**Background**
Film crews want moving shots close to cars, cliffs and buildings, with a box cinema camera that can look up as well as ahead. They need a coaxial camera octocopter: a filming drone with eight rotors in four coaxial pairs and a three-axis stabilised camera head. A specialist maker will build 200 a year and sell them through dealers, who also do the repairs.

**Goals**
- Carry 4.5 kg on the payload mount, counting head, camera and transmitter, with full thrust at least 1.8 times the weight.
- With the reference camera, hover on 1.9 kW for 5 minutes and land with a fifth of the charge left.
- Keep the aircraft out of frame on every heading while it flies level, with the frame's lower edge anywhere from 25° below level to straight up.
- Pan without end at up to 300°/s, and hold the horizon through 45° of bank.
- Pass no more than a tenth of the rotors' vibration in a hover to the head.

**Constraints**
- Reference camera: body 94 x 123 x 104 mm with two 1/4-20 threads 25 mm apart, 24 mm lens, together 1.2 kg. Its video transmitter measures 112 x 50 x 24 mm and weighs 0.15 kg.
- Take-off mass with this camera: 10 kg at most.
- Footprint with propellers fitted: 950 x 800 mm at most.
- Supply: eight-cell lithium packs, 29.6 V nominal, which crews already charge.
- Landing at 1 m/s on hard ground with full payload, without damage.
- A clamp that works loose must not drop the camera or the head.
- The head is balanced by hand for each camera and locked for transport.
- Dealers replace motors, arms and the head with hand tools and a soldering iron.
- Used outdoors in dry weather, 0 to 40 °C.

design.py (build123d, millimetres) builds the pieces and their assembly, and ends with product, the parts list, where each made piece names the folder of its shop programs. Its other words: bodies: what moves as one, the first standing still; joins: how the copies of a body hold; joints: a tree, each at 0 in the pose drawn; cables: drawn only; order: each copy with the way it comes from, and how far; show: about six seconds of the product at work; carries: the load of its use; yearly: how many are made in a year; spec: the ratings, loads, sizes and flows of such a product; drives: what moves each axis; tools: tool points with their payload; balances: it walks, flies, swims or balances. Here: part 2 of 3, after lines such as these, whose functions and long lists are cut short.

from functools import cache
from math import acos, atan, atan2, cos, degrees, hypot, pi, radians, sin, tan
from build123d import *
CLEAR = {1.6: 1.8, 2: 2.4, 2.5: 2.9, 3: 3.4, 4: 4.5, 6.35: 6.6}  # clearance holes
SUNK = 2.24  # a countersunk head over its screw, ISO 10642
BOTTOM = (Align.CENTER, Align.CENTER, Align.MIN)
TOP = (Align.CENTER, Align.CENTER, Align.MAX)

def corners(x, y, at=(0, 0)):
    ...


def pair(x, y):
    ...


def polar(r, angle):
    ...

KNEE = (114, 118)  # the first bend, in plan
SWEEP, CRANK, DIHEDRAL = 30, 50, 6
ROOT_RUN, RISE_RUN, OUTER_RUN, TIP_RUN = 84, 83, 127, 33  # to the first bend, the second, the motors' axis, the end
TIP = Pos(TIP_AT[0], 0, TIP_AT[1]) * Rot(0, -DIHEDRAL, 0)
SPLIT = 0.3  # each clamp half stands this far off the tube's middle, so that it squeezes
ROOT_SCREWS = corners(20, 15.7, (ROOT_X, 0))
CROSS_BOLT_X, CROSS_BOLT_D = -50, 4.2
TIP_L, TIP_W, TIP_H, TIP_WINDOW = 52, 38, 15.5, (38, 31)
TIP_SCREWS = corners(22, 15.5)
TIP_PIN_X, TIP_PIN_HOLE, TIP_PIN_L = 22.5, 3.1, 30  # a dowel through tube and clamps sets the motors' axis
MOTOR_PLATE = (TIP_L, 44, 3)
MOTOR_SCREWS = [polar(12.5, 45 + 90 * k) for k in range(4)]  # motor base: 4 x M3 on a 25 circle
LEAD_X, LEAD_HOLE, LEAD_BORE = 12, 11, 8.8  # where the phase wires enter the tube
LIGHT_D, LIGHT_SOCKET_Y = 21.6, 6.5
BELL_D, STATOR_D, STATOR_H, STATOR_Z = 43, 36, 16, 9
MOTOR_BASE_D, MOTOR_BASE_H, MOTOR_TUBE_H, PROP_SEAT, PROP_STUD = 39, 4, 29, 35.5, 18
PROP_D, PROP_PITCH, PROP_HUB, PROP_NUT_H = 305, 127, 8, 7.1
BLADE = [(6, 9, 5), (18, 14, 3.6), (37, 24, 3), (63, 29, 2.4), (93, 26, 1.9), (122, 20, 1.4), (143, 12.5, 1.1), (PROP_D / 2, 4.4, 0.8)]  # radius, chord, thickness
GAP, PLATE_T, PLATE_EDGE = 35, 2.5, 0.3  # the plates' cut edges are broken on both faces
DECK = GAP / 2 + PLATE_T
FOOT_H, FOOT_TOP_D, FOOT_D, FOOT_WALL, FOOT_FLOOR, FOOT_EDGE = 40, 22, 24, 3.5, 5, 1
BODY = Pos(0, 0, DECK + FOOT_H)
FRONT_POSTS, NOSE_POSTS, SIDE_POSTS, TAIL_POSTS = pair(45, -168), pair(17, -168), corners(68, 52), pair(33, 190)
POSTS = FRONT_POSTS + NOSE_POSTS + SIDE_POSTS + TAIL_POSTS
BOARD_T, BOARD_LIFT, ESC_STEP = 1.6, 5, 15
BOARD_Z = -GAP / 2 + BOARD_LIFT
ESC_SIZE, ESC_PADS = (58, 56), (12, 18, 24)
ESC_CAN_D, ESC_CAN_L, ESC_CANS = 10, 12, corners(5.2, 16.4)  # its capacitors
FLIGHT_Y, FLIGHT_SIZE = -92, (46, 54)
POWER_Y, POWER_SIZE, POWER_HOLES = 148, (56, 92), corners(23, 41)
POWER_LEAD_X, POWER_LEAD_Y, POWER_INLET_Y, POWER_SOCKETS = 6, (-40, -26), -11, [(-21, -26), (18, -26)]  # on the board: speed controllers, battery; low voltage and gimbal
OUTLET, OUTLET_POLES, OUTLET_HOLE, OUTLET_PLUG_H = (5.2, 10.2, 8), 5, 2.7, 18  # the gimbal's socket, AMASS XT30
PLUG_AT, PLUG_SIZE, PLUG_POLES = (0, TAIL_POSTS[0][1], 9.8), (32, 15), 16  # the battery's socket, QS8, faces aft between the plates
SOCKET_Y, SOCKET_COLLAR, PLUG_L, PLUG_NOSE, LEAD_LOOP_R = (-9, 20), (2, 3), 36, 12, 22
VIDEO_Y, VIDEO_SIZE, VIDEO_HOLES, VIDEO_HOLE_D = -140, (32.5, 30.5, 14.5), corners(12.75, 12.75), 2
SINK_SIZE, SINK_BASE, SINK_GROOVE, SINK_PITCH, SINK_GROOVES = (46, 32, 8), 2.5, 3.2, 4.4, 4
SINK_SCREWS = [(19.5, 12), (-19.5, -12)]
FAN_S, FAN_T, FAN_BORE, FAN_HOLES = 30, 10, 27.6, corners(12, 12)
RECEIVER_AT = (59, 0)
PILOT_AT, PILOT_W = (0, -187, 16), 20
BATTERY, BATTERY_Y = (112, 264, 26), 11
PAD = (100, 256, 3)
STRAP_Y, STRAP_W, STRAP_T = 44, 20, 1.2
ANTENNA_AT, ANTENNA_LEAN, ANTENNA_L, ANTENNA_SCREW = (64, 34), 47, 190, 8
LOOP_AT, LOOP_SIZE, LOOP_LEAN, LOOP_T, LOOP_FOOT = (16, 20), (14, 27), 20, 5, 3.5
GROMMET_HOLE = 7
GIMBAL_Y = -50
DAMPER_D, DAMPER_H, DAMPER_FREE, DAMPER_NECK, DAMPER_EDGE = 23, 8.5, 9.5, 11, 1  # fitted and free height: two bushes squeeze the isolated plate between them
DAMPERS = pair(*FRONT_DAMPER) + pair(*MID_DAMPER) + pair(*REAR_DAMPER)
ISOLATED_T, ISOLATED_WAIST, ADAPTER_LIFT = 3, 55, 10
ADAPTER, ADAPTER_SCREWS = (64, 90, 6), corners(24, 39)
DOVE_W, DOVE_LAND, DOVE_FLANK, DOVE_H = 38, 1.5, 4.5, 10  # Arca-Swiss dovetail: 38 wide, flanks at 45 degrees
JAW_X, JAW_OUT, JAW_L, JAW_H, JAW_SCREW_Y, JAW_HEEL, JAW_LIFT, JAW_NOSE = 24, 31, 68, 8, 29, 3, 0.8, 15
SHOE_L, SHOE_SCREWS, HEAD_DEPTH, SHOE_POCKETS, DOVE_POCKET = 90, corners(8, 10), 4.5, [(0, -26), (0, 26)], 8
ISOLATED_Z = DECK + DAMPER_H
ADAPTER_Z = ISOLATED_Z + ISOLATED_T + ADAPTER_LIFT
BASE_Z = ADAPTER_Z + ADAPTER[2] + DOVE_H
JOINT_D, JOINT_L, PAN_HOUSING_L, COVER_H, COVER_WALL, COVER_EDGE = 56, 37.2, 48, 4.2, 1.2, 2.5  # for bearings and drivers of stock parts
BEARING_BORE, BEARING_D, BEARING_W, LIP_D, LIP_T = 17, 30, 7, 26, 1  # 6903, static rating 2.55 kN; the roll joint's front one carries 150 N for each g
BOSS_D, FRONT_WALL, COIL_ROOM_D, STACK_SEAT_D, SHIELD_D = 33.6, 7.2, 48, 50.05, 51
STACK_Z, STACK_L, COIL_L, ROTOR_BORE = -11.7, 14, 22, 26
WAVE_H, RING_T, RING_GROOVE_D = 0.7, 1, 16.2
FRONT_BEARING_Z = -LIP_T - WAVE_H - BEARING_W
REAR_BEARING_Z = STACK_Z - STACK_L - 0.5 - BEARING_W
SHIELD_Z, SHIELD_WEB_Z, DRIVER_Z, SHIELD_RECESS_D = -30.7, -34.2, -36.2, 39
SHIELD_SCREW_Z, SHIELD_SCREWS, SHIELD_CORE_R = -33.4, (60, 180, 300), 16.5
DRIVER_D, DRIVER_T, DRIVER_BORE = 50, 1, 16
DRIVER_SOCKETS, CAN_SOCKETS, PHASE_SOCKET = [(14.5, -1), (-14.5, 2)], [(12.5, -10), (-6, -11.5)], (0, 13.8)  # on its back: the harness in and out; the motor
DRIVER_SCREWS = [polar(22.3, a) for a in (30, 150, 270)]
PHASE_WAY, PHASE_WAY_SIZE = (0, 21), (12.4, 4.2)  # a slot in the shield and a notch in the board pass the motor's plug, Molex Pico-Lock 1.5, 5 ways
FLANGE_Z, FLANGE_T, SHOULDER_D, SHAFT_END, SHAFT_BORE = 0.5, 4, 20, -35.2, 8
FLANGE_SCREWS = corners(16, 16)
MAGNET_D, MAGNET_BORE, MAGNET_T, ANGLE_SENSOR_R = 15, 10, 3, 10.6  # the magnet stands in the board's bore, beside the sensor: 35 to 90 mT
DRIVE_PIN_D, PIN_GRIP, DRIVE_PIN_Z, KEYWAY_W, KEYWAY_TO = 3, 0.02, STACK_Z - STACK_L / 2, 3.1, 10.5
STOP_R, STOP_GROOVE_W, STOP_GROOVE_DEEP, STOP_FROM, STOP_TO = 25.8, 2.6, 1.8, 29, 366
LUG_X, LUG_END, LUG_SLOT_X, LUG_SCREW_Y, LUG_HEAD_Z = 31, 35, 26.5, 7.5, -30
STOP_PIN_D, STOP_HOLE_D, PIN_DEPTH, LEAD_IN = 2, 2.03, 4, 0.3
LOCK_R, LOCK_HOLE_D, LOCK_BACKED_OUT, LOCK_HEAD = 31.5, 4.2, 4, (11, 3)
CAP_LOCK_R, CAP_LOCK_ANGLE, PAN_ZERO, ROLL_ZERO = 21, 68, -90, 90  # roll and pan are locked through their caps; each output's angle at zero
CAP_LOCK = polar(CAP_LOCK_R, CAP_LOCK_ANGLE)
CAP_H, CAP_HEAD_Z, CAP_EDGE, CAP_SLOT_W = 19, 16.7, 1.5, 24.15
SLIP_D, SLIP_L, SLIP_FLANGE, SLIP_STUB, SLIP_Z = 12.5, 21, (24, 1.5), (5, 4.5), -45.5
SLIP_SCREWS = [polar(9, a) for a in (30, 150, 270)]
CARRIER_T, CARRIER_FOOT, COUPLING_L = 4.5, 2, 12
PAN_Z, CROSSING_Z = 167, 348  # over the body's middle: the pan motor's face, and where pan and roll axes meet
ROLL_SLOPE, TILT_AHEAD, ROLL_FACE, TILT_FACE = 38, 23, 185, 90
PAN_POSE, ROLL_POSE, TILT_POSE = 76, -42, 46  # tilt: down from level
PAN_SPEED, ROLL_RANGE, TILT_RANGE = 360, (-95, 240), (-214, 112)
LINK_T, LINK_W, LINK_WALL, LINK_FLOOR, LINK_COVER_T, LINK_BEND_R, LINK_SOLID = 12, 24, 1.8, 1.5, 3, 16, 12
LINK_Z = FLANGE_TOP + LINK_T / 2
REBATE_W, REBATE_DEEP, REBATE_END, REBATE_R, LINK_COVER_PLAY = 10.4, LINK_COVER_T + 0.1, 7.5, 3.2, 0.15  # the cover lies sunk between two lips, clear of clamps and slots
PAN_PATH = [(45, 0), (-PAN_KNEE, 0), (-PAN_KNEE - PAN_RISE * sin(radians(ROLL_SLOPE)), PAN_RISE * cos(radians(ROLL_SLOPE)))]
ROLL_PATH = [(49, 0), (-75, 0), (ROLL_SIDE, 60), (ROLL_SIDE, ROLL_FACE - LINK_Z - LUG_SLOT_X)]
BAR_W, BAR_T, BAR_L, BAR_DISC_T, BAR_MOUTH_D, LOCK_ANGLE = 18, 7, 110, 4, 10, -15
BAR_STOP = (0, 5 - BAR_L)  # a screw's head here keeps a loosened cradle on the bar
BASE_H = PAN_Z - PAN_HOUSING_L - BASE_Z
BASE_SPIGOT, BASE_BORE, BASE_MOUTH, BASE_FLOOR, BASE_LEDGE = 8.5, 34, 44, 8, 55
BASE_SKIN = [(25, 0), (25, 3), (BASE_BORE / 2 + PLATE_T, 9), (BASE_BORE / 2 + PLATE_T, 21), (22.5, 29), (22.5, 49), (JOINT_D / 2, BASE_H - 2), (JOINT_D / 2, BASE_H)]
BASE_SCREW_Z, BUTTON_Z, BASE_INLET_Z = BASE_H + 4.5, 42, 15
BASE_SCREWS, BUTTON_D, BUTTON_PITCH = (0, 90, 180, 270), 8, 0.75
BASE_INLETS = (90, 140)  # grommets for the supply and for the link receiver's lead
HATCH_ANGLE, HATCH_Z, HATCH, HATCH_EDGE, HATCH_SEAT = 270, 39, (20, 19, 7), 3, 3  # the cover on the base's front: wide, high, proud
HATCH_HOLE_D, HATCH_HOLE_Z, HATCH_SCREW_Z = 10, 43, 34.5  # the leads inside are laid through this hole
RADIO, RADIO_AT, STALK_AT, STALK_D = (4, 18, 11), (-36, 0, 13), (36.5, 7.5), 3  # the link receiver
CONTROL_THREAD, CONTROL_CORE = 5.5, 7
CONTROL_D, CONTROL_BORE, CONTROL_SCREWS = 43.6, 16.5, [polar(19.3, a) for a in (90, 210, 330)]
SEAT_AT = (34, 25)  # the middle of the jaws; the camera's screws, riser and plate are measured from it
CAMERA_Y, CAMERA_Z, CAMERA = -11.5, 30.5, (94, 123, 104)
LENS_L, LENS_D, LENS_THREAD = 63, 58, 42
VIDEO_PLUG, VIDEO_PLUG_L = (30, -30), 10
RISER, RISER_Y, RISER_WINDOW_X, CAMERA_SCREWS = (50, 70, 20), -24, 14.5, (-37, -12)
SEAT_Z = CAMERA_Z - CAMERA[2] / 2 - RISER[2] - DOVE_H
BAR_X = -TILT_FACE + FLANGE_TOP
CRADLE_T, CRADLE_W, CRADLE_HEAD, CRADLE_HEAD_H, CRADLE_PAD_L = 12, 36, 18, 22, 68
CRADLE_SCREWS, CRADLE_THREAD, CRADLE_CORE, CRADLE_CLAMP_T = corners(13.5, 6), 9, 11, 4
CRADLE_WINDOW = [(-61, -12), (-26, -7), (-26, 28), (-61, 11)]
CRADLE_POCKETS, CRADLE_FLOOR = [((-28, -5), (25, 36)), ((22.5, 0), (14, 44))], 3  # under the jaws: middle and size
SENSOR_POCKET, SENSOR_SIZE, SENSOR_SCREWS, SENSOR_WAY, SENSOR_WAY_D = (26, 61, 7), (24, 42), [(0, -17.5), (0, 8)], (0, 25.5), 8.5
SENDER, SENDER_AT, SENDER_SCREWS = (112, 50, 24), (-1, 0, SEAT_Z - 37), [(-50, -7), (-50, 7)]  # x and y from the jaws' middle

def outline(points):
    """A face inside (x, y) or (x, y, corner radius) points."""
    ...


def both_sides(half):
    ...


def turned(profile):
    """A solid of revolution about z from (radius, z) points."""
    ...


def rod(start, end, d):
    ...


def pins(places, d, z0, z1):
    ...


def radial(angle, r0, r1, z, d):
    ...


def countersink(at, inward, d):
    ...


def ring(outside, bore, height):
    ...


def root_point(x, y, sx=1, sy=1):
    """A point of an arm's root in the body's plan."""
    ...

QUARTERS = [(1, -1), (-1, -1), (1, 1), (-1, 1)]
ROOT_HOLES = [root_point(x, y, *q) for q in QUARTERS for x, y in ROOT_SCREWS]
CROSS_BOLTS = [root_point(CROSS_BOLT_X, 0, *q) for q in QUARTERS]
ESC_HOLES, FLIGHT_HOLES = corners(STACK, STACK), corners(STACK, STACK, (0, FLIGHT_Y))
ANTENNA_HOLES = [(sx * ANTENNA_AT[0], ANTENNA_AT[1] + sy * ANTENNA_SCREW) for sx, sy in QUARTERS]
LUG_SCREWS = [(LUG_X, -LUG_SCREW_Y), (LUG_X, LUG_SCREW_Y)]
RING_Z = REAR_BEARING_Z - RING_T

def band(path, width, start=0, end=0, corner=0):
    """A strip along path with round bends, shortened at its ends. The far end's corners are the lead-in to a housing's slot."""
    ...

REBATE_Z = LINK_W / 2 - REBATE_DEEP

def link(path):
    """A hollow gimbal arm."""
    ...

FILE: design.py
def link_cover(path):
    """It closes the channel against twisting, through the bond on its edges and on the ledge. Its thickness is"""
    with BuildPart() as cover:
        extrude(band(path, REBATE_W - 2 * LINK_COVER_PLAY, 0.5, REBATE_END + LINK_COVER_PLAY, REBATE_R - LINK_COVER_PLAY), amount=LINK_COVER_T)
    return cover.part


@cache
def make_pan_arm():
    return link(PAN_PATH)


@cache
def make_pan_arm_cover():
    return link_cover(PAN_PATH)


@cache
def make_roll_arm():
    return link(ROLL_PATH)


@cache
def make_roll_arm_cover():
    return link_cover(ROLL_PATH)


LOCK_AT = polar(LOCK_R, LOCK_ANGLE)


@cache
def make_tilt_arm():
    """The cradle slides on its bar."""
    with BuildPart() as arm:
        with BuildSketch() as bar:
            with Locations((0, (BAR_W / 2 - BAR_L) / 2)):
                RectangleRounded(BAR_W, BAR_L + BAR_W / 2, 4)
        with BuildSketch(mode=Mode.PRIVATE) as disc:
            Circle(JOINT_D / 2)
            with Locations(polar(LOCK_R / 2, LOCK_ANGLE)):
                SlotCenterToCenter(LOCK_R + 1, 9, rotation=LOCK_ANGLE)
            add(bar.sketch)
            fillet([v for v in disc.vertices() if abs(hypot(v.X, v.Y) - JOINT_D / 2) < 0.01 and abs(v.Y) > 1], 5.5)
        extrude(amount=BAR_T)
        extrude(disc.sketch, amount=BAR_DISC_T)
        add(pins([(0, 0)], SHAFT_BORE, 0, BAR_T) + pins(FLANGE_SCREWS, CLEAR[3], 0, BAR_T) + pins([LOCK_AT], 4, 0, BAR_T) + pins([BAR_STOP], 4, 0, BAR_T), mode=Mode.SUBTRACT)
        add([countersink((x, y, BAR_DISC_T), (0, 0, -1), 3) for x, y in FLANGE_SCREWS], mode=Mode.SUBTRACT)
        with Locations((0, 0, BAR_T)):  # the harness turns in this mouth
            Cone(SHAFT_BORE / 2, BAR_MOUTH_D / 2, (BAR_MOUTH_D - SHAFT_BORE) / 2, align=TOP, mode=Mode.SUBTRACT)
    return arm.part


CRADLE_LOW = SEAT_Z - CRADLE_T
CRADLE_MID = CRADLE_LOW + CRADLE_HEAD_H / 2
SENSOR_Z = SEAT_Z - SENSOR_POCKET[2] + 1


def by_seat(places):
    return [(SEAT_AT[0] + x, SEAT_AT[1] + y) for x, y in places]


@cache
def make_cradle():
    x0, (x, y), w, pad = BAR_X + SPLIT, SEAT_AT, CRADLE_W / 2, CRADLE_PAD_L / 2
    neck, near, far = x0 + CRADLE_HEAD + 6, x - JAW_OUT - 1, x + JAW_OUT + 1
    with BuildPart() as cradle:
        with BuildSketch(Plane.XY.offset(CRADLE_LOW)):
            add(outline([(x0, -w, 1), (neck, -w, 12), (near, y - pad, 12), (far, y - pad, 3), (far, y + pad, 3), (near, y + pad, 3), (near, y + 22, 6), (neck, w, 12), (x0, w, 1)]))
            with Locations((BAR_X, 0)):
                Rectangle(2 * BAR_T, BAR_W + 0.1, mode=Mode.SUBTRACT)
            with Locations(*[(BAR_X + BAR_T - 2.2, s * (BAR_W / 2 - 2.2)) for s in (-1, 1)]):
                Circle(3.3, mode=Mode.SUBTRACT)  # clears the bar's edges
            add(outline([(*corner, 5.5) for corner in CRADLE_WINDOW]), mode=Mode.SUBTRACT)
            with Locations(*corners(JAW_X, JAW_SCREW_Y, SEAT_AT)):
                Circle(CLEAR[4] / 2, mode=Mode.SUBTRACT)
            with Locations(*by_seat(SENDER_SCREWS)):
                Circle(CLEAR[3] / 2, mode=Mode.SUBTRACT)
            with Locations(*by_seat([SENSOR_WAY])):
                Circle(SENSOR_WAY_D / 2, mode=Mode.SUBTRACT)
        extrude(amount=CRADLE_HEAD_H)
        with Locations((x0 + CRADLE_HEAD + 100, 0, SEAT_Z)):
            Box(200, 200, 20, align=BOTTOM, mode=Mode.SUBTRACT)
        with BuildSketch(Plane.XY.offset(SEAT_Z)):
            with Locations(SEAT_AT):
                RectangleRounded(*SENSOR_POCKET[:2], 3.5)
        extrude(amount=-SENSOR_POCKET[2], mode=Mode.SUBTRACT)
        with BuildSketch(Plane.XY.offset(CRADLE_LOW)):
            for middle, size in CRADLE_POCKETS:
                with Locations(*by_seat([middle])):
                    RectangleRounded(*size, 5.5)
        extrude(amount=CRADLE_T - CRADLE_FLOOR, mode=Mode.SUBTRACT)
        add(pins(by_seat(SENSOR_SCREWS), 5, SENSOR_Z - 1, SENSOR_Z))
        add(pins(by_seat(SENSOR_SCREWS), 2, CRADLE_LOW, SENSOR_Z), mode=Mode.SUBTRACT)
        for d, depth in ((3, CRADLE_THREAD), (2.5, CRADLE_CORE)):
            add([rod((x0, a, CRADLE_MID + b), (x0 + depth, a, CRADLE_MID + b), d) for a, b in CRADLE_SCREWS], mode=Mode.SUBTRACT)
    return cradle.part


@cache
def make_cradle_clamp():
    with BuildPart() as clamp:
        with BuildSketch():
            RectangleRounded(CRADLE_W + 2, CRADLE_HEAD_H, 3)
            with Locations(*CRADLE_SCREWS):
                Circle(CLEAR[3] / 2, mode=Mode.SUBTRACT)
        extrude(amount=CRADLE_CLAMP_T)
    return clamp.part


@cache
def make_transmitter_bracket():
    top, end, inner = SENDER_AT[2] + SENDER[2] / 2, SENDER_AT[0] - SENDER[0] / 2, SENDER_SCREWS[0][0] + 8
    with BuildPart() as bracket:
        with BuildSketch(Plane.XZ):
            add(outline([(inner, CRADLE_LOW), (inner, top), (end - 0.2, top), (end - 0.2, top - 14, 2), (end - 9, top - 27, 2), (end - 15, top - 22, 2), (end - 5, top, 4), (end - 1, CRADLE_LOW)]))
        extrude(amount=12, both=True)
        add(pins(SENDER_SCREWS, CLEAR[3], top, CRADLE_LOW), mode=Mode.SUBTRACT)
    return bracket.part


def base_profile():
    spigot, top = (SHIELD_D - 0.04) / 2, BASE_H + BASE_SPIGOT
    return [(0, 0), *BASE_SKIN, (spigot, BASE_H), (spigot, top - 0.5), (spigot - 0.5, top), (BASE_MOUTH / 2, top), (BASE_MOUTH / 2, BASE_LEDGE),
            (BASE_BORE / 2, BASE_LEDGE), (BASE_BORE / 2, BASE_FLOOR), (0, BASE_FLOOR)]


@cache
def make_gimbal_base():
    with BuildPart() as base:
        add(turned(base_profile()))
        add(pins(SHOE_SCREWS, 4, 0, BASE_FLOOR) + pins(CONTROL_SCREWS, 2, BASE_LEDGE - CONTROL_THREAD, BASE_LEDGE), mode=Mode.SUBTRACT)
        add(pins(CONTROL_SCREWS, 1.6, BASE_LEDGE - CONTROL_CORE, BASE_LEDGE), mode=Mode.SUBTRACT)
        add([radial(a, BASE_MOUTH / 2 - 1, SHIELD_D / 2, BASE_SCREW_Z, 3) for a in BASE_SCREWS], mode=Mode.SUBTRACT)
        add([radial(0, 14, 24, BUTTON_Z, BUTTON_D)] + [radial(a, 14, 24, BASE_INLET_Z, GROMMET_HOLE) for a in BASE_INLETS], mode=Mode.SUBTRACT)
        add([radial(HATCH_ANGLE, 14, 24, HATCH_HOLE_Z, HATCH_HOLE_D), radial(HATCH_ANGLE, 14, 24, HATCH_SCREW_Z, 3)], mode=Mode.SUBTRACT)
    return base.part


@cache
def make_base_hatch():
    """Its back is a saddle, and its spigot keeps it from turning on its screw."""
    (wide, high, proud), skin = HATCH, BASE_SKIN[4][0]
    with BuildPart() as hatch:
        with BuildSketch(Plane.YZ.offset(skin + proud)):
            with Locations((0, HATCH_Z)):
                RectangleRounded(wide, high, 4)
        extrude(amount=-2 * proud)
        fillet(hatch.faces().sort_by(Axis.X)[-1].edges(), HATCH_EDGE)
        Cylinder(skin, BASE_H, align=BOTTOM, mode=Mode.SUBTRACT)
        add(radial(0, skin - 2.5, skin + 1, HATCH_HOLE_Z, HATCH_HOLE_D - 0.6))
        add([radial(0, 0, 45, HATCH_SCREW_Z, CLEAR[3]), radial(0, skin + HATCH_SEAT, 45, HATCH_SCREW_Z, 6.2)], mode=Mode.SUBTRACT)
    return hatch.part


@cache
def make_receiver_case():
    """Its back is a saddle, which the pan housing closes; z = 0 is its screw."""
    with BuildPart() as case:
        with Locations((-JOINT_D / 2 - 6, 0, 8)):
            Box(18, 22, 31)
        fillet(case.edges().filter_by(Axis.Y), 2)
        Cylinder(JOINT_D / 2, 60, mode=Mode.SUBTRACT)
        with Locations(RADIO_AT):  # the receiver's room and its leads' way
            Box(12, RADIO[1] + 0.6, RADIO[2] + 0.6, align=(Align.MIN, Align.CENTER, Align.CENTER), mode=Mode.SUBTRACT)
            with Locations((0, 6.5, 0)):
                Box(12, 4, 25, align=(Align.MIN, Align.CENTER, Align.MAX), mode=Mode.SUBTRACT)
        add([radial(180, 25, 45, 0, CLEAR[3]), radial(180, JOINT_D / 2 + 10, 45, 0, 6.4)], mode=Mode.SUBTRACT)
    return case.part


@cache
def make_antenna_saddle():
    """The link antenna's stalk is bonded in its notch; z = 0 is its screw."""
    r = JOINT_D / 2
    with BuildPart() as saddle:
        with BuildSketch():
            with Locations((r + 4.5, 3)):
                RectangleRounded(16, 17, 1.5)
            with Locations((STALK_AT[0], STALK_AT[1] + 3)):
                SlotCenterToCenter(6, STALK_D + 0.4, rotation=90, mode=Mode.SUBTRACT)
            Circle(r, mode=Mode.SUBTRACT)
        extrude(amount=4.5, both=True)
        add([radial(0, 25, 45, 0, CLEAR[3]), radial(0, r + 4, 45, 0, 6.4)], mode=Mode.SUBTRACT)
    return saddle.part


# ---- Circuit boards, bare


def bare_board(size, thickness, holes=(), hole_d=3.2, bore=0):
    with BuildPart() as board:
        with BuildSketch():
            RectangleRounded(*size, 3) if isinstance(size, tuple) else Circle(size / 2)
            if holes:
                with Locations(*holes):
                    Circle(hole_d / 2, mode=Mode.SUBTRACT)
            if bore:
                Circle(bore / 2, mode=Mode.SUBTRACT)
        extrude(amount=thickness)
    return board.part


OUTLET_PINS = [(0, -OUTLET_POLES / 2), (0, OUTLET_POLES / 2)]
POLES = [(POWER_SOCKETS[1][0] + x, POWER_SOCKETS[1][1] + y) for x, y in OUTLET_PINS]


@cache
def make_power_board():
    with BuildPart() as board:
        add(bare_board(POWER_SIZE, BOARD_T, POWER_HOLES))
        add(pins(POLES, OUTLET_HOLE, 0, BOARD_T), mode=Mode.SUBTRACT)
    return board.part


@cache
def make_flight_board():
    return bare_board(FLIGHT_SIZE, BOARD_T, ESC_HOLES)


@cache
def make_light_board():
    return bare_board(LIGHT_D, BOARD_T)


@cache
def make_driver_board():
    with BuildPart() as board:
        add(bare_board(DRIVER_D, DRIVER_T, DRIVER_SCREWS, 2.2, DRIVER_BORE))
        with BuildSketch():
            with Locations((0, PHASE_WAY[1] - PHASE_WAY_SIZE[1] / 2)):
                RectangleRounded(PHASE_WAY_SIZE[0], DRIVER_D, 1.5, align=(Align.CENTER, Align.MIN))
        extrude(amount=DRIVER_T, mode=Mode.SUBTRACT)
    return board.part


@cache
def make_control_board():
    return bare_board(CONTROL_D, BOARD_T, CONTROL_SCREWS, 2.2, CONTROL_BORE)


@cache
def make_sensor_board():
    return bare_board(SENSOR_SIZE, DRIVER_T, SENSOR_SCREWS, 2.2)


# ---- Bought units


@cache
def make_motor_base():
    with BuildPart() as base:
        with BuildSketch():
            Circle(MOTOR_BASE_D / 2)
            with PolarLocations(LEAD_X + 0.5, 4):
                Circle(5.2, mode=Mode.SUBTRACT)
            with Locations(*MOTOR_SCREWS):
                Circle(1.5, mode=Mode.SUBTRACT)
        extrude(amount=MOTOR_BASE_H)
        Cylinder(6.8, MOTOR_TUBE_H, align=BOTTOM)
        Cylinder(4.5, MOTOR_TUBE_H, align=BOTTOM, mode=Mode.SUBTRACT)
        add(pins([(0, 0)], 11, 0, 8) + pins([(0, 0)], 11, MOTOR_TUBE_H - 5, MOTOR_TUBE_H), mode=Mode.SUBTRACT)
    return base.part


@cache
def make_motor_stator():
    with BuildPart() as stator:
        with BuildSketch(Plane.XY.offset(STATOR_Z)):
            Circle(STATOR_D / 2)
            Circle(STATOR_D / 2 - 1.2, mode=Mode.SUBTRACT)
            with PolarLocations(STATOR_D / 2, 12, 15):
                Rectangle(4, 1.8, mode=Mode.SUBTRACT)
            Circle(9.6)
            Circle(6.8, mode=Mode.SUBTRACT)
        extrude(amount=STATOR_H)
        with BuildSketch(Plane.XY.offset(STATOR_Z - 3)):  # twelve coils
            with PolarLocations(0, 12):
                add(outline([(9.2, -2), (17, -3.6), (17, 3.6), (9.2, 2)]))
        extrude(amount=STATOR_H + 6)
    return stator.part


@cache
def make_motor_bearing():
    return ring(11, 5.1, 5)


@cache
def make_motor_bell():
    r, top = BELL_D / 2, PROP_SEAT + PROP_STUD
    with BuildPart() as bell:
        add(turned([(0, 0.8), (3.6, 0.8), (3.6, 2.9), (2.5, 2.9), (2.5, MOTOR_TUBE_H + 0.1), (4, MOTOR_TUBE_H + 0.1), (8, 31.5), (r - 3, 30), (r - 1.2, 28), (r - 1.2, 6.5), (r, 6.5),
                    (r, 29), (r - 3.5, 32.5), (8, PROP_SEAT - 1), (8, PROP_SEAT), (2.5, PROP_SEAT), (2.5, top - 0.5), (2, top), (0, top)]))
        with BuildSketch(Plane.XY.offset(MOTOR_TUBE_H)):  # air windows between six spokes
            with PolarLocations(0, 6):
                add(outline([(9.5, -2.6, 1.5), (17, -6, 1.5), (17, 6, 1.5), (9.5, 2.6, 1.5)]))
        extrude(amount=8, mode=Mode.SUBTRACT)
    return bell.part


@cache
def make_motor_magnets():
    with BuildPart() as magnets:
        with BuildSketch(Plane.XY.offset(STATOR_Z)):
            Circle(BELL_D / 2 - 1.2)
            Circle(STATOR_D / 2 + 0.3, mode=Mode.SUBTRACT)
            with PolarLocations(STATOR_D / 2 + 0.7, 14):
                Rectangle(2.2, 1.5, mode=Mode.SUBTRACT)
        extrude(amount=STATOR_H)
    return magnets.part


def propeller(hand):
    """Three blades about the hub's middle; hand 1 lifts when it turns anticlockwise, seen from above."""
    sections = []
    for r, chord, thick in BLADE:
        lean = min(atan(PROP_PITCH / (2 * pi * r)), radians(32))
        at = lambda u, v: Vector(r, hand * (u * cos(lean) - v * sin(lean)), u * sin(lean) + v * cos(lean))
        nose, tail = at(chord / 2, 0), at(-chord / 2, 0)
        sections.append(Wire([Edge.make_spline([nose, at(chord / 5, 0.65 * thick), tail]), Edge.make_spline([tail, at(chord / 5, -0.35 * thick), nose])]))
    blade = Solid.make_loft(sections)
    with BuildPart() as prop:
        Cylinder(9, PROP_HUB)
        add([blade.rotate(Axis.Z, 120 * k) for k in range(3)])
        Cylinder(2.5, PROP_HUB, mode=Mode.SUBTRACT)
    return prop.part


@cache
def make_propeller_ccw():
    return propeller(1)


@cache
def make_propeller_cw():
    return propeller(-1)


@cache
def make_propeller_nut():
    with BuildPart() as nut:
        add(turned([(0, 0), (5.9, 0), (5.9, 1), (4, 1.8), (0, 1.8)]))
        with BuildSketch():
            RegularPolygon(4, 6, major_radius=False)
        extrude(amount=5)
        add(turned([(0, 5), (3.8, 5), (3.8, PROP_NUT_H, 0.8), (0, PROP_NUT_H)]))  # the collar with its nylon ring
        Cylinder(2.5, PROP_NUT_H, align=BOTTOM, mode=Mode.SUBTRACT)
    return nut.part


@cache
def make_grommet():
    return turned([(2, -1), (4.6, -1), (4.6, 0), (GROMMET_HOLE / 2, 0), (GROMMET_HOLE / 2, PLATE_T), (4.6, PLATE_T), (4.6, PLATE_T + 1), (2, PLATE_T + 1)])


@cache
def make_speed_controller():
    with BuildPart() as esc:
        add(bare_board(ESC_SIZE, BOARD_T, ESC_HOLES))
        with Locations(*[(x, y, BOARD_T / 2) for x in (-24, 24) for y in range(-15, 16, 6)]):
            Box(6, 5, BOARD_T + 2)  # transistors on both faces
        with Locations((0, 0, BOARD_T)):
            Box(38, 20, 3, align=BOTTOM)  # heat spreader
        with Locations((0, -ESC_SIZE[1] / 2 + 3, BOARD_T)):
            Box(10, 4.5, 3, align=BOTTOM)  # signal socket
        with Locations(*[(x, y, BOARD_T + ESC_CAN_D / 2 - 0.1) for x, y in ESC_CANS]):
            Cylinder(ESC_CAN_D / 2, ESC_CAN_L, rotation=(90, 0, 0))  # capacitors take the switching ripple at its source
    return esc.part


@cache
def make_video_unit():
    with BuildPart() as unit:
        with BuildSketch():
            RectangleRounded(*VIDEO_SIZE[:2], 2.5)
        extrude(amount=VIDEO_SIZE[2])
        add(pins(VIDEO_HOLES, 1.6, 0, 5), mode=Mode.SUBTRACT)
    return unit.part


@cache
def make_fan_frame():
    with BuildPart() as frame:
        with BuildSketch():
            RectangleRounded(FAN_S, FAN_S, 2.5)
            Circle(FAN_BORE / 2, mode=Mode.SUBTRACT)
            with Locations(*FAN_HOLES):
                Circle(1.6, mode=Mode.SUBTRACT)
        extrude(amount=FAN_T)
        with BuildSketch():
            Circle(8)
            with PolarLocations(11, 3):
                Rectangle(7, 2.4)
        extrude(amount=1.8)
        Cylinder(1.5, 7, align=BOTTOM)
    return frame.part


@cache
def make_fan_rotor():
    with BuildPart() as rotor:
        add(turned([(1.55, 1.9), (8, 1.9), (8, FAN_T - 0.5), (0, FAN_T - 0.5), (0, 7.1), (1.55, 7.1)]))
        with Locations(*[Rot(0, 0, 360 / 7 * k) * Pos(10.1, 0, 5.8) * Rot(45, 0, 0) for k in range(7)]):
            Box(5.6, 7, 0.7)
    return rotor.part


@cache
def make_receiver():
    with BuildPart() as receiver:
        with BuildSketch():
            RectangleRounded(14, 24, 1.5)
        extrude(amount=5)
    return receiver.part


@cache
def make_pilot_camera():
    with BuildPart() as camera:
        Box(PILOT_W, 18, PILOT_W)
        fillet(camera.edges().filter_by(Axis.Y), 3)
        add(rod((0, -9, 0), (0, -16, 0), 17))
        add(rod((0, -14.5, 0), (0, -16, 0), 11), mode=Mode.SUBTRACT)
        add([rod((s * PILOT_W / 2, 0, 0), (s * (PILOT_W / 2 - 3.5), 0, 0), 2) for s in (-1, 1)], mode=Mode.SUBTRACT)
    return camera.part


@cache
def make_video_antenna():
    top = ANTENNA_L
    return turned([(0, 0), (3.5, 0), (3.5, 14), (1.5, 17), (1.5, top - 19), (3.5, top - 15), (8.5, top - 15, 3), (8.5, top, 5), (0, top)])


@cache
def make_battery():
    with BuildPart() as pack:
        Box(*BATTERY, align=TOP)
        fillet(pack.edges(), 3)
    return pack.part


@cache
def make_battery_strap():
    low, high, half = -DECK - PAD[2] - BATTERY[2], -GAP / 2, BATTERY[0] / 2
    with BuildPart() as strap:
        with BuildSketch(Plane.XZ):
            add(outline(both_sides([(half + STRAP_T, low - STRAP_T, 3 + STRAP_T), (half + STRAP_T, high + STRAP_T, 1 + STRAP_T)])))
            add(outline(both_sides([(half, low, 3), (half, high, 1)])), mode=Mode.SUBTRACT)
        extrude(amount=STRAP_W / 2, both=True)
    return strap.part


@cache
def make_battery_socket():
    """y = 0 is its collar, and its mouth faces +y."""
    (w, h), (rim, collar), (back, mouth) = PLUG_SIZE, SOCKET_COLLAR, SOCKET_Y
    with BuildPart() as socket:
        with BuildSketch(Plane.XZ.offset(-back)):
            RectangleRounded(w, h, 3)
        extrude(amount=back - mouth)
        with Locations((0, 0, h / 2)):
            Box(w + 2 * rim, collar, h + rim, align=TOP)
        with BuildSketch(Plane.XZ.offset(-mouth)):
            RectangleRounded(w - 2.4, h - 2.4, 1.8)
        extrude(amount=PLUG_NOSE + 0.5, mode=Mode.SUBTRACT)
    return socket.part


@cache
def make_battery_plug():
    w, h = PLUG_SIZE
    with BuildPart() as plug:
        with BuildSketch(Plane.XZ):
            RectangleRounded(w, h, 3)
        extrude(amount=-PLUG_L)
        with BuildSketch(Plane.XZ):
            RectangleRounded(w - 2.34, h - 2.34, 1.83)
        extrude(amount=PLUG_NOSE)
        with Locations(*[(s * w / 2, y, 0) for s in (-1, 1) for y in range(6, 23, 4)]):
            Box(1.6, 2, h, mode=Mode.SUBTRACT)  # finger grip
    return plug.part


@cache
def make_gimbal_socket():
    w, d, h = OUTLET
    with BuildPart() as socket:
        Box(w, d, h, align=BOTTOM)
        Box(w - 1.4, d - 1.4, h + 5, align=BOTTOM)
        add(pins(OUTLET_PINS, OUTLET_HOLE - 0.2, -BOARD_T - 0.6, 0))
    return socket.part


@cache
def make_gimbal_plug():
    w, d, _ = OUTLET
    with BuildPart() as plug:
        Box(w, d, OUTLET_PLUG_H, align=BOTTOM)
        Box(w - 1.44, d - 1.44, 5.3, align=BOTTOM, mode=Mode.SUBTRACT)
    return plug.part


@cache
def make_bearing_inner():
    return ring(21.2, BEARING_BORE, BEARING_W)


@cache
def make_bearing_outer():
    return ring(BEARING_D, 21.3, BEARING_W)


@cache
def make_joint_stator():
    end = (COIL_L - STACK_L) / 2
    with BuildPart() as stator:
        add(turned([(17.5, 0), (18, 0), (18, end), (23.4, end), (23.4, 0), (25, 0), (25, -STACK_L), (23.4, -STACK_L), (23.4, -STACK_L - end), (18, -STACK_L - end), (18, -STACK_L), (17.5, -STACK_L)]))
        with PolarLocations(18.5, 18):
            Box(3, 1, 3 * COIL_L, mode=Mode.SUBTRACT)
    return stator.part


@cache
def make_joint_rotor():
    with BuildPart() as rotor:
        with BuildSketch():
            Circle(16.9)
            Circle(ROTOR_BORE / 2, mode=Mode.SUBTRACT)
            with PolarLocations(16.4, 20):
                Rectangle(2, 0.8, mode=Mode.SUBTRACT)
        extrude(amount=-STACK_L)
    return rotor.part


@cache
def make_wave_washer():
    return ring(BEARING_D - 0.4, 24.6, WAVE_H)


@cache
def make_retaining_ring():
    with BuildPart() as clip:
        add(ring(19.4, RING_GROOVE_D, RING_T))
        with Locations((BEARING_BORE / 2, 0, 0)):
            Box(5, 2.5, 3 * RING_T, mode=Mode.SUBTRACT)
    return clip.part


@cache
def make_encoder_magnet():
    return ring(MAGNET_D, MAGNET_BORE, MAGNET_T)


@cache
def make_slip_ring_case():
    """z = 0 is the face of its flange."""
    (flange, thick), r, bore = SLIP_FLANGE, SLIP_D / 2, SLIP_STUB[0] / 2 + 0.05
    with BuildPart() as case:
        add(turned([(bore, 0), (flange / 2, 0), (flange / 2, -thick), (r, -thick), (r, -SLIP_L), (0, -SLIP_L), (0, 2 - SLIP_L), (bore, 2 - SLIP_L)]))
        add(pins(SLIP_SCREWS, CLEAR[2], -thick, 0), mode=Mode.SUBTRACT)
    return case.part


@cache
def make_slip_ring_rotor():
    r, top = SLIP_STUB[0] / 2, SLIP_STUB[1]
    return turned([(0, 2.05 - SLIP_L), (r, 2.05 - SLIP_L), (r, top), (r - 0.7, top), (r - 0.7, 0), (0, 0)])


@cache
def thumb_screw(length):
    across, high = LOCK_HEAD
    with BuildPart() as part:
        add(turned([(0, -length), (1.5, -length), (2, 0.5 - length), (2, 0), (across / 2, 0), (across / 2, high - 0.5), (across / 2 - 0.5, high), (0, high)]))
        with PolarLocations(across / 2 + 0.2, 16):
            Cylinder(0.6, high, align=BOTTOM, mode=Mode.SUBTRACT)  # knurl
    return part.part


@cache
def make_power_button():
    return turned([(0, -8), (4, -8), (4, 0), (6, 0), (6, 4), (4.5, 4), (4.5, 6.5), (0, 7)])


@cache
def make_link_receiver():
    with BuildPart() as receiver:
        Box(*RADIO, align=(Align.MIN, Align.CENTER, Align.CENTER))
    return receiver.part


@cache
def make_link_antenna():
    """A blade on a stiff stalk, with its plug at the foot."""
    with BuildPart() as antenna:
        with Locations((-1, 0, 4.5)):
            Box(8, 3, 24, align=BOTTOM)
        add([rod((0, 0, 5), (0, 0, -41), STALK_D), rod((0, 0, -40), (0, 0, -60), 6)])
    return antenna.part

@cache
def make_cinema_camera():
    w, d, h = CAMERA
    with BuildPart() as camera:
        Box(w, d, h)
        fillet(camera.edges().filter_by(Axis.Y), 8)
        fillet(camera.faces().sort_by(Axis.Y)[-1].edges(), 5)
        fillet(camera.faces().sort_by(Axis.Y)[0].edges(), 2)
        for y in (-d / 2 + 9, d / 2 - 22):  # seams of the front plate and the battery
            with BuildSketch(Plane.XZ.offset(-y)):
                Rectangle(w + 2, h + 2)
                RectangleRounded(w - 2, h - 2, 7, mode=Mode.SUBTRACT)
            extrude(amount=1.5, mode=Mode.SUBTRACT)
        with Locations(*[(s * w / 2, -20, 2) for s in (-1, 1)]):
            Box(4, 7, 70)  # side rails
        with Locations(*[(s * w / 2, 10, 6) for s in (-1, 1)]):
            Box(2, 40, 60, mode=Mode.SUBTRACT)  # card doors
        with Locations(*[(s * w / 2, y, -35) for s in (-1, 1) for y in range(-4, 29, 8)]):
            Box(4, 3.5, 12, mode=Mode.SUBTRACT)  # vents
        with Locations((-16, -d / 2 + 20, h / 2)):
            Box(36, 36, 7, align=BOTTOM)  # accessory block
        with Locations((22, -d / 2 + 24, h / 2)):
            Box(30, 40, 3.5, align=BOTTOM)
        add(rod((VIDEO_PLUG[0], d / 2, VIDEO_PLUG[1]), (VIDEO_PLUG[0], d / 2 + VIDEO_PLUG_L, VIDEO_PLUG[1]), 14))  # the video lead's plug
        add(rod((0, -d / 2, 0), (0, -d / 2 - 6, 0), 72))
        add(rod((0, -d / 2 - 6, 0), (0, -d / 2 + 4, 0), LENS_THREAD), mode=Mode.SUBTRACT)
        add([rod((x, -d / 2, z), (x, -d / 2 + 1.5, z), 5) for x, z in corners(w / 2 - 9, h / 2 - 10)], mode=Mode.SUBTRACT)
        add(pins([(0, y - CAMERA_Y) for y in CAMERA_SCREWS], 6.35, -h / 2, -h / 2 + 7), mode=Mode.SUBTRACT)
    return camera.part


LENS_FRONT = LENS_L - 6


@cache
def make_lens():
    r, front = LENS_D / 2, LENS_FRONT
    return turned([(0, -5), (LENS_THREAD / 2, -5), (LENS_THREAD / 2, 0), (r + 3, 0), (r + 3, 12), (r + 1, 13), (r + 1, 16), (r + 2, 16), (r + 2, 34), (r - 1, 36), (r - 1, 39), (r, 39),
                   (r, front - 1), (r - 1, front), (r - 3.5, front), (r - 3.5, front - 3), (r - 4.5, front - 3), (r - 4.5, front - 4.5), (r - 3.5, front - 4.5), (r - 3.5, front - 6), (0, front - 6)])


@cache
def make_lens_glass():
    r = LENS_D / 2 - 3.5
    with BuildPart() as glass:
        with BuildSketch(Plane.XZ):
            with BuildLine():
                Polyline((0, 5), (0, 0), (r, 0), (r, 1.5), (r - 1.2, 1.5))
                TangentArc((0, 5), (r - 1.2, 1.5), tangent=(1, 0))
            make_face()
        revolve(axis=Axis.Z)
    return glass.part


@cache
def make_transmitter():
    x, y, z = (v / 2 for v in SENDER)
    with BuildPart() as sender:
        Box(*SENDER)
        chamfer(sender.edges().filter_by(Axis.X), 3)
        with Locations(*[(at, s * y, 0) for at in (-26, 14) for s in (-1, 1)]):
            Box(5, 4, 15)
        with Locations(*[(at, 0, -z) for at in range(18, 49, 6)]):
            Box(2.5, 34, 2, mode=Mode.SUBTRACT)  # cooling ribs
        add(rod((2, -10, -z), (2, -10, -z - 9), 15))  # the plug of its lead
        add([rod((x - 1, 8, 7), (x + 16, 8, 7), 8), rod((x + 15, 8, 7), (x + 42, 8, 9), 4), rod((x - 1, -12, -8), (x + 6, -12, -8), 6), rod((x + 5, -12, -8), (x + 12, -12, -12), 4)])  # antennas
        add(pins([(a - SENDER_AT[0], b) for a, b in SENDER_SCREWS], 3, z - 7, z), mode=Mode.SUBTRACT)
    return sender.part


# ---- Standard parts

HEADS = {"ISO4762": {1.6: (3, 1.6, 1.5), 2: (3.8, 2, 1.5), 3: (5.5, 3, 2.5), 4: (7, 4, 3)},  # across, high, key
         "ISO7380": {3: (5.7, 1.65, 2), 4: (7.6, 2.2, 2.5)},
         "ISO10642": {2: (2 * SUNK, 0, 1.3), 2.5: (2.5 * SUNK, 0, 1.5), 3: (3 * SUNK, 0, 2)},
         "TAPPING": {2.2: (4, 1.6, 1.5), 2.9: (5.5, 2.4, 2)}, "CAMERA": {6.35: (10, 4, 4)}}


@cache
def screw(standard, d, length):
    across, high, key = HEADS[standard][d]
    r, head = d / 2, across / 2
    if standard == "ISO10642":
        top = [(r, r - head), (head, 0), (0, 0)]
    elif standard in ("ISO7380", "TAPPING"):
        top = [(r, 0), (head, 0), (head, 0.15 * high), (0.8 * head, 0.62 * high), (0.45 * head, high), (0, high)]
    else:
        top = [(r, 0), (head, 0), (head, 0.9 * high), (0.91 * head, high), (0, high)]
    with BuildPart() as part:
        add(turned([(0, -length), (0.76 * r, -length), (r, 0.12 * d - length), *top]))
        with BuildSketch(Plane.XY.offset(high)):
            RegularPolygon(key / 2, 6, major_radius=False)
        extrude(amount=-0.5 * key, mode=Mode.SUBTRACT)
    return part.part


@cache
def lock_nut(d):
    flats, hexagon, high = {3: (5.5, 2.4, 4), 4: (7, 3.2, 5)}[d]
    with BuildPart() as nut:
        with BuildSketch():
            RegularPolygon(flats / 2, 6, major_radius=False)
        extrude(amount=hexagon)
        Cylinder(0.46 * flats, high, align=BOTTOM)
        Cylinder(d / 2, high, align=BOTTOM, mode=Mode.SUBTRACT)
    return nut.part


@cache
def dowel(d, length):
    return turned([(0, 0), (0.4 * d, 0), (d / 2, 0.1 * d), (d / 2, length - 0.1 * d), (0.4 * d, length), (0, length)])


# ---- Where everything stands, and the order in which it goes together

FLIP = Rot(180, 0, 0)
UP, DOWN = (0, 0, 1), (0, 0, -1)
PLACES, BODIES, JOINS, JOINTS, DRIVES, CABLES, ORDER = {}, {"frame": []}, [], [], [], [], []


def point(frame, p=(0, 0, 0)):
    return [round(v, 4) for v in (frame * Pos(*p)).position]


def way(frame, v=UP):
    return [round(c, 6) for c in ((frame * Pos(*v)).position - frame.position).normalized()]


def at(frame, points, z=0, turn=Location()):
    return [frame * Pos(x, y, z) * turn for x, y in points]


def outward(frame, angle, r, z):
    """A place on a cylinder, its z pointing away from the axis."""
    return frame * Rot(0, 0, angle) * Pos(r, 0, z) * Rot(0, 90, 0)


def copy(piece, place, body="frame"):
    PLACES.setdefault(piece, []).append(place)
    BODIES.setdefault(body, []).append(name := f"{piece}-{len(PLACES[piece])}")
    return name


def put(steps, names, direction=UP, travel=60, **more):
    steps.append({"put": names, "from": list(direction), "travel": travel, **more})


def fit(steps, piece, places, body="frame", along=UP, travel=60):
    """Puts in copies of a piece, each coming from its own direction along. Gives their names."""
    names, ways = [], {}
    for place in places if isinstance(places, list) else [places]:
        names.append(copy(piece, place, body))
        ways.setdefault(tuple(way(place, along)), []).append(names[-1])
    for direction, some in ways.items():
        put(steps, some, direction, travel)
    return names if isinstance(places, list) else names[0]


def bring(steps, name, group, direction, travel=80):
    """Puts in what was built aside."""
    steps.append({"group": name, "steps": group})
    put(steps, ["@" + name], direction, travel)


def cable(d, *legs, finish="black rubber"):
    """legs: (body, frame, points). Corners are rounded to a little over three diameters."""
    stations = [(body, Vector(point(frame, p))) for body, frame, points in legs for p in points]
    ways = [(b - a).normalized() for (_, a), (_, b) in zip(stations, stations[1:])]
    through = [[stations[0][0], list(stations[0][1]), list(ways[0])]]
    for (body, p), a, b in zip(stations[1:], ways, ways[1:]):
        lead = 3.1 * d * tan(radians(a.get_angle(b)) / 2)
        for q, heading in [(p - a * lead, a), (p + b * lead, b)] if lead > 0.2 else [(p, b)]:
            if (q - Vector(through[-1][1])).dot(heading) > 0.3:
                through.append([body, list(q), list(heading)])
    if (stations[-1][1] - Vector(through[-1][1])).dot(ways[-1]) > 0.3:
        through.append([stations[-1][0], list(stations[-1][1]), list(ways[-1])])
    CABLES.append({"d": d, "finish": finish, "through": through})


def on_body(*points):
    return ("frame", BODY, points)


# The bottom plate with the electronics
UNDER = FLIP
bottom_plate = fit(ORDER, "Bottom plate", BODY * Pos(0, 0, -DECK))
fit(ORDER, "Standoff", at(BODY, POSTS, -GAP / 2))
fit(ORDER, "Button screw M3x8", at(BODY, POSTS, -DECK, UNDER))

holes = [(x, y + POWER_Y) for x, y in POWER_HOLES]
fit(ORDER, "Button screw M3x16", at(BODY, holes, -DECK, UNDER))
fit(ORDER, "Spacer 5", at(BODY, holes, -GAP / 2))
bench = []
OUTLET_PLACE = BODY * Pos(0, POWER_Y, BOARD_Z + BOARD_T) * Pos(*POWER_SOCKETS[1])
JOINS.append([fit(bench, "Power board", BODY * Pos(0, POWER_Y, BOARD_Z)), gimbal_socket := fit(bench, "Gimbal socket", OUTLET_PLACE), "solder"])
bring(ORDER, "power board", bench, UP)
fit(ORDER, "Lock nut M3", at(BODY, holes, BOARD_Z + BOARD_T))
fit(ORDER, "Socket holder", BODY)
battery_socket = fit(ORDER, "Battery socket", BODY * Pos(*PLUG_AT))

ESC_Z = (BOARD_Z, BOARD_Z + BOARD_T + ESC_STEP)  # for the lower motors, for the upper ones
fit(ORDER, "Button screw M3x30", at(BODY, ESC_HOLES, -DECK, UNDER))
fit(ORDER, "Spacer 5", at(BODY, ESC_HOLES, -GAP / 2))
fit(ORDER, "Speed controller", BODY * Pos(0, 0, ESC_Z[0]))

fit(ORDER, "Button screw M3x16", at(BODY, FLIGHT_HOLES, -DECK, UNDER))
fit(ORDER, "Silicone ring", at(BODY, FLIGHT_HOLES, -GAP / 2))
fit(ORDER, "Flight board", BODY * Pos(0, FLIGHT_Y, BOARD_Z))
fit(ORDER, "Lock nut M3", at(BODY, FLIGHT_HOLES, BOARD_Z + BOARD_T))
JOINS.append([fit(ORDER, "Receiver", BODY * Pos(*RECEIVER_AT, -GAP / 2)), bottom_plate, "glue"])

VIDEO = BODY * Pos(0, VIDEO_Y, -GAP / 2)
FAN = VIDEO * Pos(0, 0, VIDEO_SIZE[2] + SINK_SIZE[2])
fit(ORDER, "Video unit", VIDEO)
fit(ORDER, "Cap screw M1.6x6", at(VIDEO, VIDEO_HOLES, -PLATE_T, UNDER))
fit(ORDER, "Heat sink", VIDEO * Pos(0, 0, VIDEO_SIZE[2]))
fit(ORDER, "Button screw M3x22", at(VIDEO, SINK_SCREWS, -PLATE_T, UNDER))
fan = [copy("Fan frame", FAN), copy("Fan rotor", FAN, "fan")]
put(ORDER, fan)
fit(ORDER, "Button screw M3x16", at(FAN, FAN_HOLES, FAN_T))
JOINTS.append({"name": "fan", "type": "hinge", "on": "frame", "moves": "fan", "at": point(FAN), "axis": UP})
DRIVES.append({"joint": "fan", "by": fan, "rated": 0.0005, "peak": 0.001, "speed": 8500 * 6})

# Four arms, each built on the bench with its two motors
ARMS = {name: BODY * Pos(sx * KNEE[0], sy * KNEE[1], 0) * Rot(0, 0, degrees(atan2(sy * sin(radians(SWEEP)), sx * cos(radians(SWEEP)))))
        for name, (sx, sy) in zip(("front left", "front right", "rear left", "rear right"), QUARTERS)}
MOTOR_Z = TIP_H + MOTOR_PLATE[2]
ROTORS = {}  # name: place of the motor, hand
for (corner, arm), (sx, sy) in zip(ARMS.items(), QUARTERS):
    tip, bench = arm * TIP, []
    tube = fit(bench, "Arm tube", arm)
    fit(bench, "Wire guide", arm, along=(-1, 0, 0))
    JOINS.append([fit(bench, "Light board", tip * Pos(TIP_RUN - 3, 0, 0) * Rot(0, 90, 0)), tube, "glue"])
    for level, side, hand in (("upper", tip, sx * sy), ("lower", tip * FLIP, -sx * sy)):
        name, motor, plate = f"{corner} {level} rotor", side * Pos(0, 0, MOTOR_Z), []
        ROTORS[name] = (motor, hand)
        fit(bench, "Lead grommet", side * Pos(LEAD_X, 0, 0))
        fit(bench, "Tip clamp", side)
        if level == "lower":
            fit(bench, "Tip pin", side * Pos(TIP_PIN_X, 0, -TIP_PIN_L / 2))
        fit(plate, "Motor plate", side * Pos(0, 0, TIP_H))
        unit = [copy("Motor base", motor), copy("Motor stator", motor), copy("Motor bell", motor, name), copy("Motor magnets", motor, name),
                copy("Motor bearing", motor * Pos(0, 0, 3)), copy("Motor bearing", motor * Pos(0, 0, MOTOR_TUBE_H - 5))]
        put(plate, unit, way(motor))
        fit(plate, "Button screw M3x6", at(side, MOTOR_SCREWS, TIP_H, UNDER))
        bring(bench, name, plate, way(motor))
        JOINTS.append({"name": name, "type": "hinge", "on": "frame", "moves": name, "at": point(motor), "axis": way(tip)})
        DRIVES.append({"joint": name, "by": unit[1:3], "rated": 0.49, "peak": 0.63, "speed": 10800 * 6})  # 0.0126 N m an ampere: 39 A at the governed top speed, 50 A at the limit
    fit(bench, "Cap screw M3x45", at(tip, TIP_SCREWS, -MOTOR_Z, UNDER))
    fit(bench, "Lock nut M3", at(tip, TIP_SCREWS, MOTOR_Z))
    JOINS.append([fit(bench, "Bumper", tip * Pos(MOTOR_PLATE[0] / 2, 0, 0) * Rot(0, 90, 0)), tube, "press"])
    fit(ORDER, "Root saddle", arm * FLIP, along=DOWN)
    bring(ORDER, corner + " arm", bench, UP)
    fit(ORDER, "Root cap", arm)
    foot = arm * Pos(CROSS_BOLT_X, 0, -DECK)  # its bolt sets the arm's roll before the clamp is tightened
    fit(ORDER, "Foot", foot, along=DOWN)
    fit(ORDER, "Foot sleeve", foot * UNDER)
    fit(ORDER, "Foot washer", foot * Pos(0, 0, -FOOT_FLOOR) * UNDER)
    fit(ORDER, "Cap screw M4x55", foot * Pos(0, 0, -FOOT_FLOOR - 1) * UNDER, travel=100)
    fit(ORDER, "Button screw M3x30", at(arm, ROOT_SCREWS, -DECK, UNDER))

# The upper speed controller follows when the lower one's wires are soldered
fit(ORDER, "Spacer 15", at(BODY, ESC_HOLES, BOARD_Z + BOARD_T))
fit(ORDER, "Speed controller", BODY * Pos(0, 0, ESC_Z[1]))
fit(ORDER, "Lock nut M3", at(BODY, ESC_HOLES, ESC_Z[1] + BOARD_T))

# Panels, nose and top plate close the body
fit(ORDER, "Side panel", [BODY * Rot(0, 0, a) * Pos(SIDE_POSTS[-1][0], 0, -GAP / 2) for a in (0, 180)])
bench = []
fit(bench, "Nose mount", BODY)
fit(bench, "Pilot camera", BODY * Pos(*PILOT_AT))
fit(bench, "Cap screw M2x6", [outward(BODY * Pos(*PILOT_AT), a, PILOT_W / 2 + 3.5, 0) for a in (0, 180)])
bring(ORDER, "nose", bench, UP)

bench = []
top_plate = fit(bench, "Top plate", BODY * Pos(0, 0, GAP / 2))
for grommet in fit(bench, "Grommet", at(BODY, pair(ANTENNA_AT[0] - 4, ANTENNA_AT[1]), GAP / 2)):
    JOINS.append([grommet, top_plate, "snap"])
fit(bench, "Damper stud", at(BODY, DAMPERS, DECK))
fit(bench, "Button screw M3x8", at(BODY, DAMPERS, GAP / 2, UNDER))
MASTS = [BODY * Pos(s * ANTENNA_AT[0], ANTENNA_AT[1], DECK) * Rot(0, 0, 90 - 90 * s) for s in (1, -1)]
antenna_mounts = fit(bench, "Antenna mount", MASTS)
fit(bench, "Tapping screw", at(BODY, ANTENNA_HOLES, GAP / 2, UNDER))
bring(ORDER, "top plate", bench, UP)
LOOP_HOLES = [root_point(*ROOT_SCREWS[1], s, -1) for s in (1, -1)]
LOOPS = [BODY * Pos(x, y, DECK) * Rot(0, 0, 180 * (x < 0)) for x, y in LOOP_HOLES]
fit(ORDER, "Antenna loop", LOOPS)
fit(ORDER, "Button screw M3x12", at(BODY, LOOP_HOLES, DECK + LOOP_FOOT))
fit(ORDER, "Button screw M3x8", at(BODY, POSTS + [h for h in ROOT_HOLES if h not in LOOP_HOLES], DECK))
fit(ORDER, "Lock nut M4", at(BODY, CROSS_BOLTS, DECK))

MOUNT = BODY * Pos(0, GIMBAL_Y, ADAPTER_Z)
fit(ORDER, "Damper bush", at(BODY, DAMPERS, ISOLATED_Z, FLIP), along=DOWN)
bench = []
fit(bench, "Isolated plate", BODY * Pos(0, 0, ISOLATED_Z))
fit(bench, "Adapter spacer", at(MOUNT, ADAPTER_SCREWS, -ADAPTER_LIFT))
fit(bench, "Gimbal adapter", MOUNT)
fit(bench, "Button screw M4x18", at(MOUNT, ADAPTER_SCREWS, -ADAPTER_LIFT - ISOLATED_T, UNDER))
bring(ORDER, "isolated plate", bench, UP)
STUD_H = 2 * DAMPER_H + ISOLATED_T
fit(ORDER, "Damper bush", at(BODY, DAMPERS, ISOLATED_Z + ISOLATED_T))
fit(ORDER, "Damper washer", at(BODY, DAMPERS, DECK + STUD_H))
fit(ORDER, "Button screw M3x8", at(BODY, DAMPERS, DECK + STUD_H + 1))

# The gimbal
# Each motor has a place for its housing and one for its output.
BASE = BODY * Pos(0, GIMBAL_Y, BASE_Z)
PAN_MOTOR = BODY * Pos(0, GIMBAL_Y, PAN_Z)
PAN_OUT = PAN_MOTOR * Rot(0, 0, PAN_ZERO + PAN_POSE)
ROLL_AXIS = BODY * Pos(0, GIMBAL_Y, CROSSING_Z) * Rot(0, 0, PAN_POSE) * Rot(-ROLL_SLOPE, 0, 0) * Pos(0, -TILT_AHEAD, 0)
ROLL_MOTOR = ROLL_AXIS * Plane((0, ROLL_FACE, 0), x_dir=(0, 0, -1), z_dir=(0, -1, 0)).location
ROLL_OUT = ROLL_MOTOR * Rot(0, 0, ROLL_ZERO + ROLL_POSE)
TILT_AXIS = ROLL_AXIS * Rot(0, -ROLL_POSE, 0)
TILT_MOTOR = TILT_AXIS * Plane((-TILT_FACE, 0, 0), x_dir=(0, 1, 0), z_dir=(1, 0, 0)).location
TILT_OUT = TILT_MOTOR * Rot(0, 0, ROLL_SLOPE + TILT_POSE)
CRADLE = TILT_AXIS * Rot(ROLL_SLOPE + TILT_POSE, 0, 0)
IN_CLAMP = Pos(0, 0, LINK_Z) * Rot(90, 0, 0)
BOARD_BACK, UNDER_COVER = DRIVER_Z - DRIVER_T - 1, COVER_WALL + 0.9 - JOINT_L - COVER_H  # where leads leave their plugs, and where they cross the board


def gimbal_motor(name, housing_piece, motor, out, on, limits):
    """The steps that build one direct drive from its rear. Its round seats are bonded with retaining compound; the stator goes in with its lead at the shield's slot."""
    steps, ahead, behind = [], way(motor), way(motor, DOWN)
    housing = fit(steps, housing_piece, motor, on)
    if limits:
        JOINS.append([fit(steps, "Stop pin", motor * Pos(STOP_R, 0, -PIN_DEPTH), on), housing, "glue"])
    fit(steps, "Wave washer", motor * Pos(0, 0, -LIP_T - WAVE_H), on, DOWN)
    front = [copy("Bearing outer ring", motor * Pos(0, 0, FRONT_BEARING_Z), on), copy("Bearing inner ring", motor * Pos(0, 0, FRONT_BEARING_Z), name)]
    put(steps, front, behind)
    shaft = fit(steps, "Joint shaft", out, name)
    pin = copy("Drive pin", outward(out, 0, SHAFT_BORE / 2 + 0.2, DRIVE_PIN_Z), name)
    steps.append({"put": [pin], "path": [[5 * v for v in way(out, (1, 0, 0))], [50 * v for v in behind]]})
    sleeve = fit(steps, "Rotor sleeve", out, name, DOWN)
    stator, rotor = copy("Joint stator", motor * Pos(0, 0, STACK_Z), on), copy("Joint rotor", motor * Pos(0, 0, STACK_Z), name)
    put(steps, [stator, rotor], behind)
    rear = [copy("Bearing outer ring", motor * Pos(0, 0, REAR_BEARING_Z), on), copy("Bearing inner ring", motor * Pos(0, 0, REAR_BEARING_Z), name)]
    put(steps, rear, behind)
    circlip = fit(steps, "Retaining ring", motor * Pos(0, 0, RING_Z), name, DOWN)
    magnet = fit(steps, "Encoder magnet", motor * Pos(0, 0, SHAFT_END - MAGNET_T), name, DOWN)
    shield = fit(steps, "End shield", motor, on, DOWN)
    fit(steps, "Countersunk screw M2.5x8", [outward(motor, a, JOINT_D / 2, SHIELD_SCREW_Z) for a in SHIELD_SCREWS], on)
    fit(steps, "Driver board", motor * Pos(0, 0, DRIVER_Z - DRIVER_T), on, DOWN)
    JOINS.extend([[rear[0], shield, "glue"], [front[1], shaft, "press"], [rear[1], shaft, "press"], [pin, shaft, "press"], [stator, housing, "glue"],
                  [sleeve, shaft, "glue"], [rotor, sleeve, "glue"], [magnet, shaft, "glue"], [circlip, shaft, "snap"]])
    JOINTS.append({"name": name, "type": "hinge", "on": on, "moves": name, "at": point(motor), "axis": ahead, **({"range": limits} if limits else {})})
    DRIVES.append({"joint": name, "by": [stator, rotor], "rated": 0.42, "peak": 1.2, "speed": PAN_SPEED})
    x, y = PHASE_WAY
    cable(1.2, (on, motor, [(x, y + 1, STACK_Z - (STACK_L + COIL_L) / 2), (x, y + 1, UNDER_COVER), (*PHASE_SOCKET, BOARD_BACK)]))  # phases and thermistor
    return steps, shaft


def gimbal_link(steps, name, out, motor_steps, motor, body):
    """An arm with the next motor on its end, clamped on the output before it."""
    bench, place = [], out * IN_CLAMP
    arm = fit(bench, f"{name} arm", place, body)
    JOINS.append([fit(bench, f"{name} arm cover", place * Pos(0, 0, REBATE_Z), body), arm, "glue"])  # toughened epoxy on abraded and primed faces; both edge seams are filled
    bring(bench, f"motor on the {body} arm", motor_steps, way(motor, (-1, 0, 0)), 20)
    fit(bench, "Cap screw M3x30", at(motor, LUG_SCREWS, LUG_HEAD_Z, UNDER), body)
    fit(bench, "Motor cover", motor, body, DOWN)
    fit(bench, "Countersunk screw M2x10", at(motor, DRIVER_SCREWS, -JOINT_L - COVER_H, UNDER), body)
    bring(steps, f"{body} arm", bench, way(out), 30)
    JOINS.append([fit(steps, "Clamp cap", out, body, travel=30), arm, "clamp"])
    fit(steps, "Button screw M3x16", at(out, FLANGE_SCREWS, CAP_HEAD_Z), body, travel=30)  # 0.5 N m each
    fit(steps, "Button screw M3x18", outward(out, 90, JOINT_D / 2, LINK_Z), body, travel=20)
    fit(steps, "Cap lock screw", out * Pos(*CAP_LOCK, CAP_H + LOCK_BACKED_OUT), body, travel=25)  # backed out for flight; screwed home, it stands 3 in the housing


gimbal = []
gimbal_base = fit(gimbal, "Gimbal base", BASE)
JOINS += [[grommet, gimbal_base, "snap"] for grommet in fit(gimbal, "Grommet", [outward(BASE, a, BASE_BORE / 2 - 0.3, BASE_INLET_Z) for a in BASE_INLETS])]
fit(gimbal, "Gimbal shoe", BASE * Pos(0, 0, -DOVE_H), along=DOWN)
fit(gimbal, "Cap screw M4x12", at(BASE, SHOE_SCREWS, HEAD_DEPTH - DOVE_H, UNDER))
fit(gimbal, "Power button", outward(BASE, 0, BASE_SKIN[4][0], BUTTON_Z))
CONTROL = BASE * Pos(0, 0, BASE_LEDGE)
fit(gimbal, "Control board", CONTROL)
fit(gimbal, "Cap screw M2x6", at(CONTROL, CONTROL_SCREWS, BOARD_T))
SLIP, unit_steps = PAN_MOTOR * Pos(0, 0, SLIP_Z), []
fit(unit_steps, "Ring carrier", PAN_MOTOR)
slip_ring = [copy("Slip ring case", SLIP), copy("Slip ring rotor", SLIP, "pan")]
put(unit_steps, slip_ring, DOWN)
fit(unit_steps, "Tapping screw 2.2", at(SLIP, SLIP_SCREWS, -SLIP_FLANGE[1], UNDER))
coupling = fit(unit_steps, "Ring coupling", SLIP * Pos(0, 0, 0.5), "pan")
bench, pan_shaft = gimbal_motor("pan", "Pan housing", PAN_MOTOR, PAN_OUT, "frame", None)
bring(bench, "slip ring", unit_steps, DOWN)
fit(bench, "Countersunk screw M2x8", at(PAN_MOTOR, DRIVER_SCREWS, DRIVER_Z - DRIVER_T - CARRIER_FOOT, UNDER))
bring(gimbal, "pan motor", bench, UP)  # its two leads are long enough to be plugged in first
JOINS += [[coupling, slip_ring[1], "press"], [coupling, pan_shaft, "press"]]
COLLAR = BASE * Pos(0, 0, BASE_SCREW_Z)
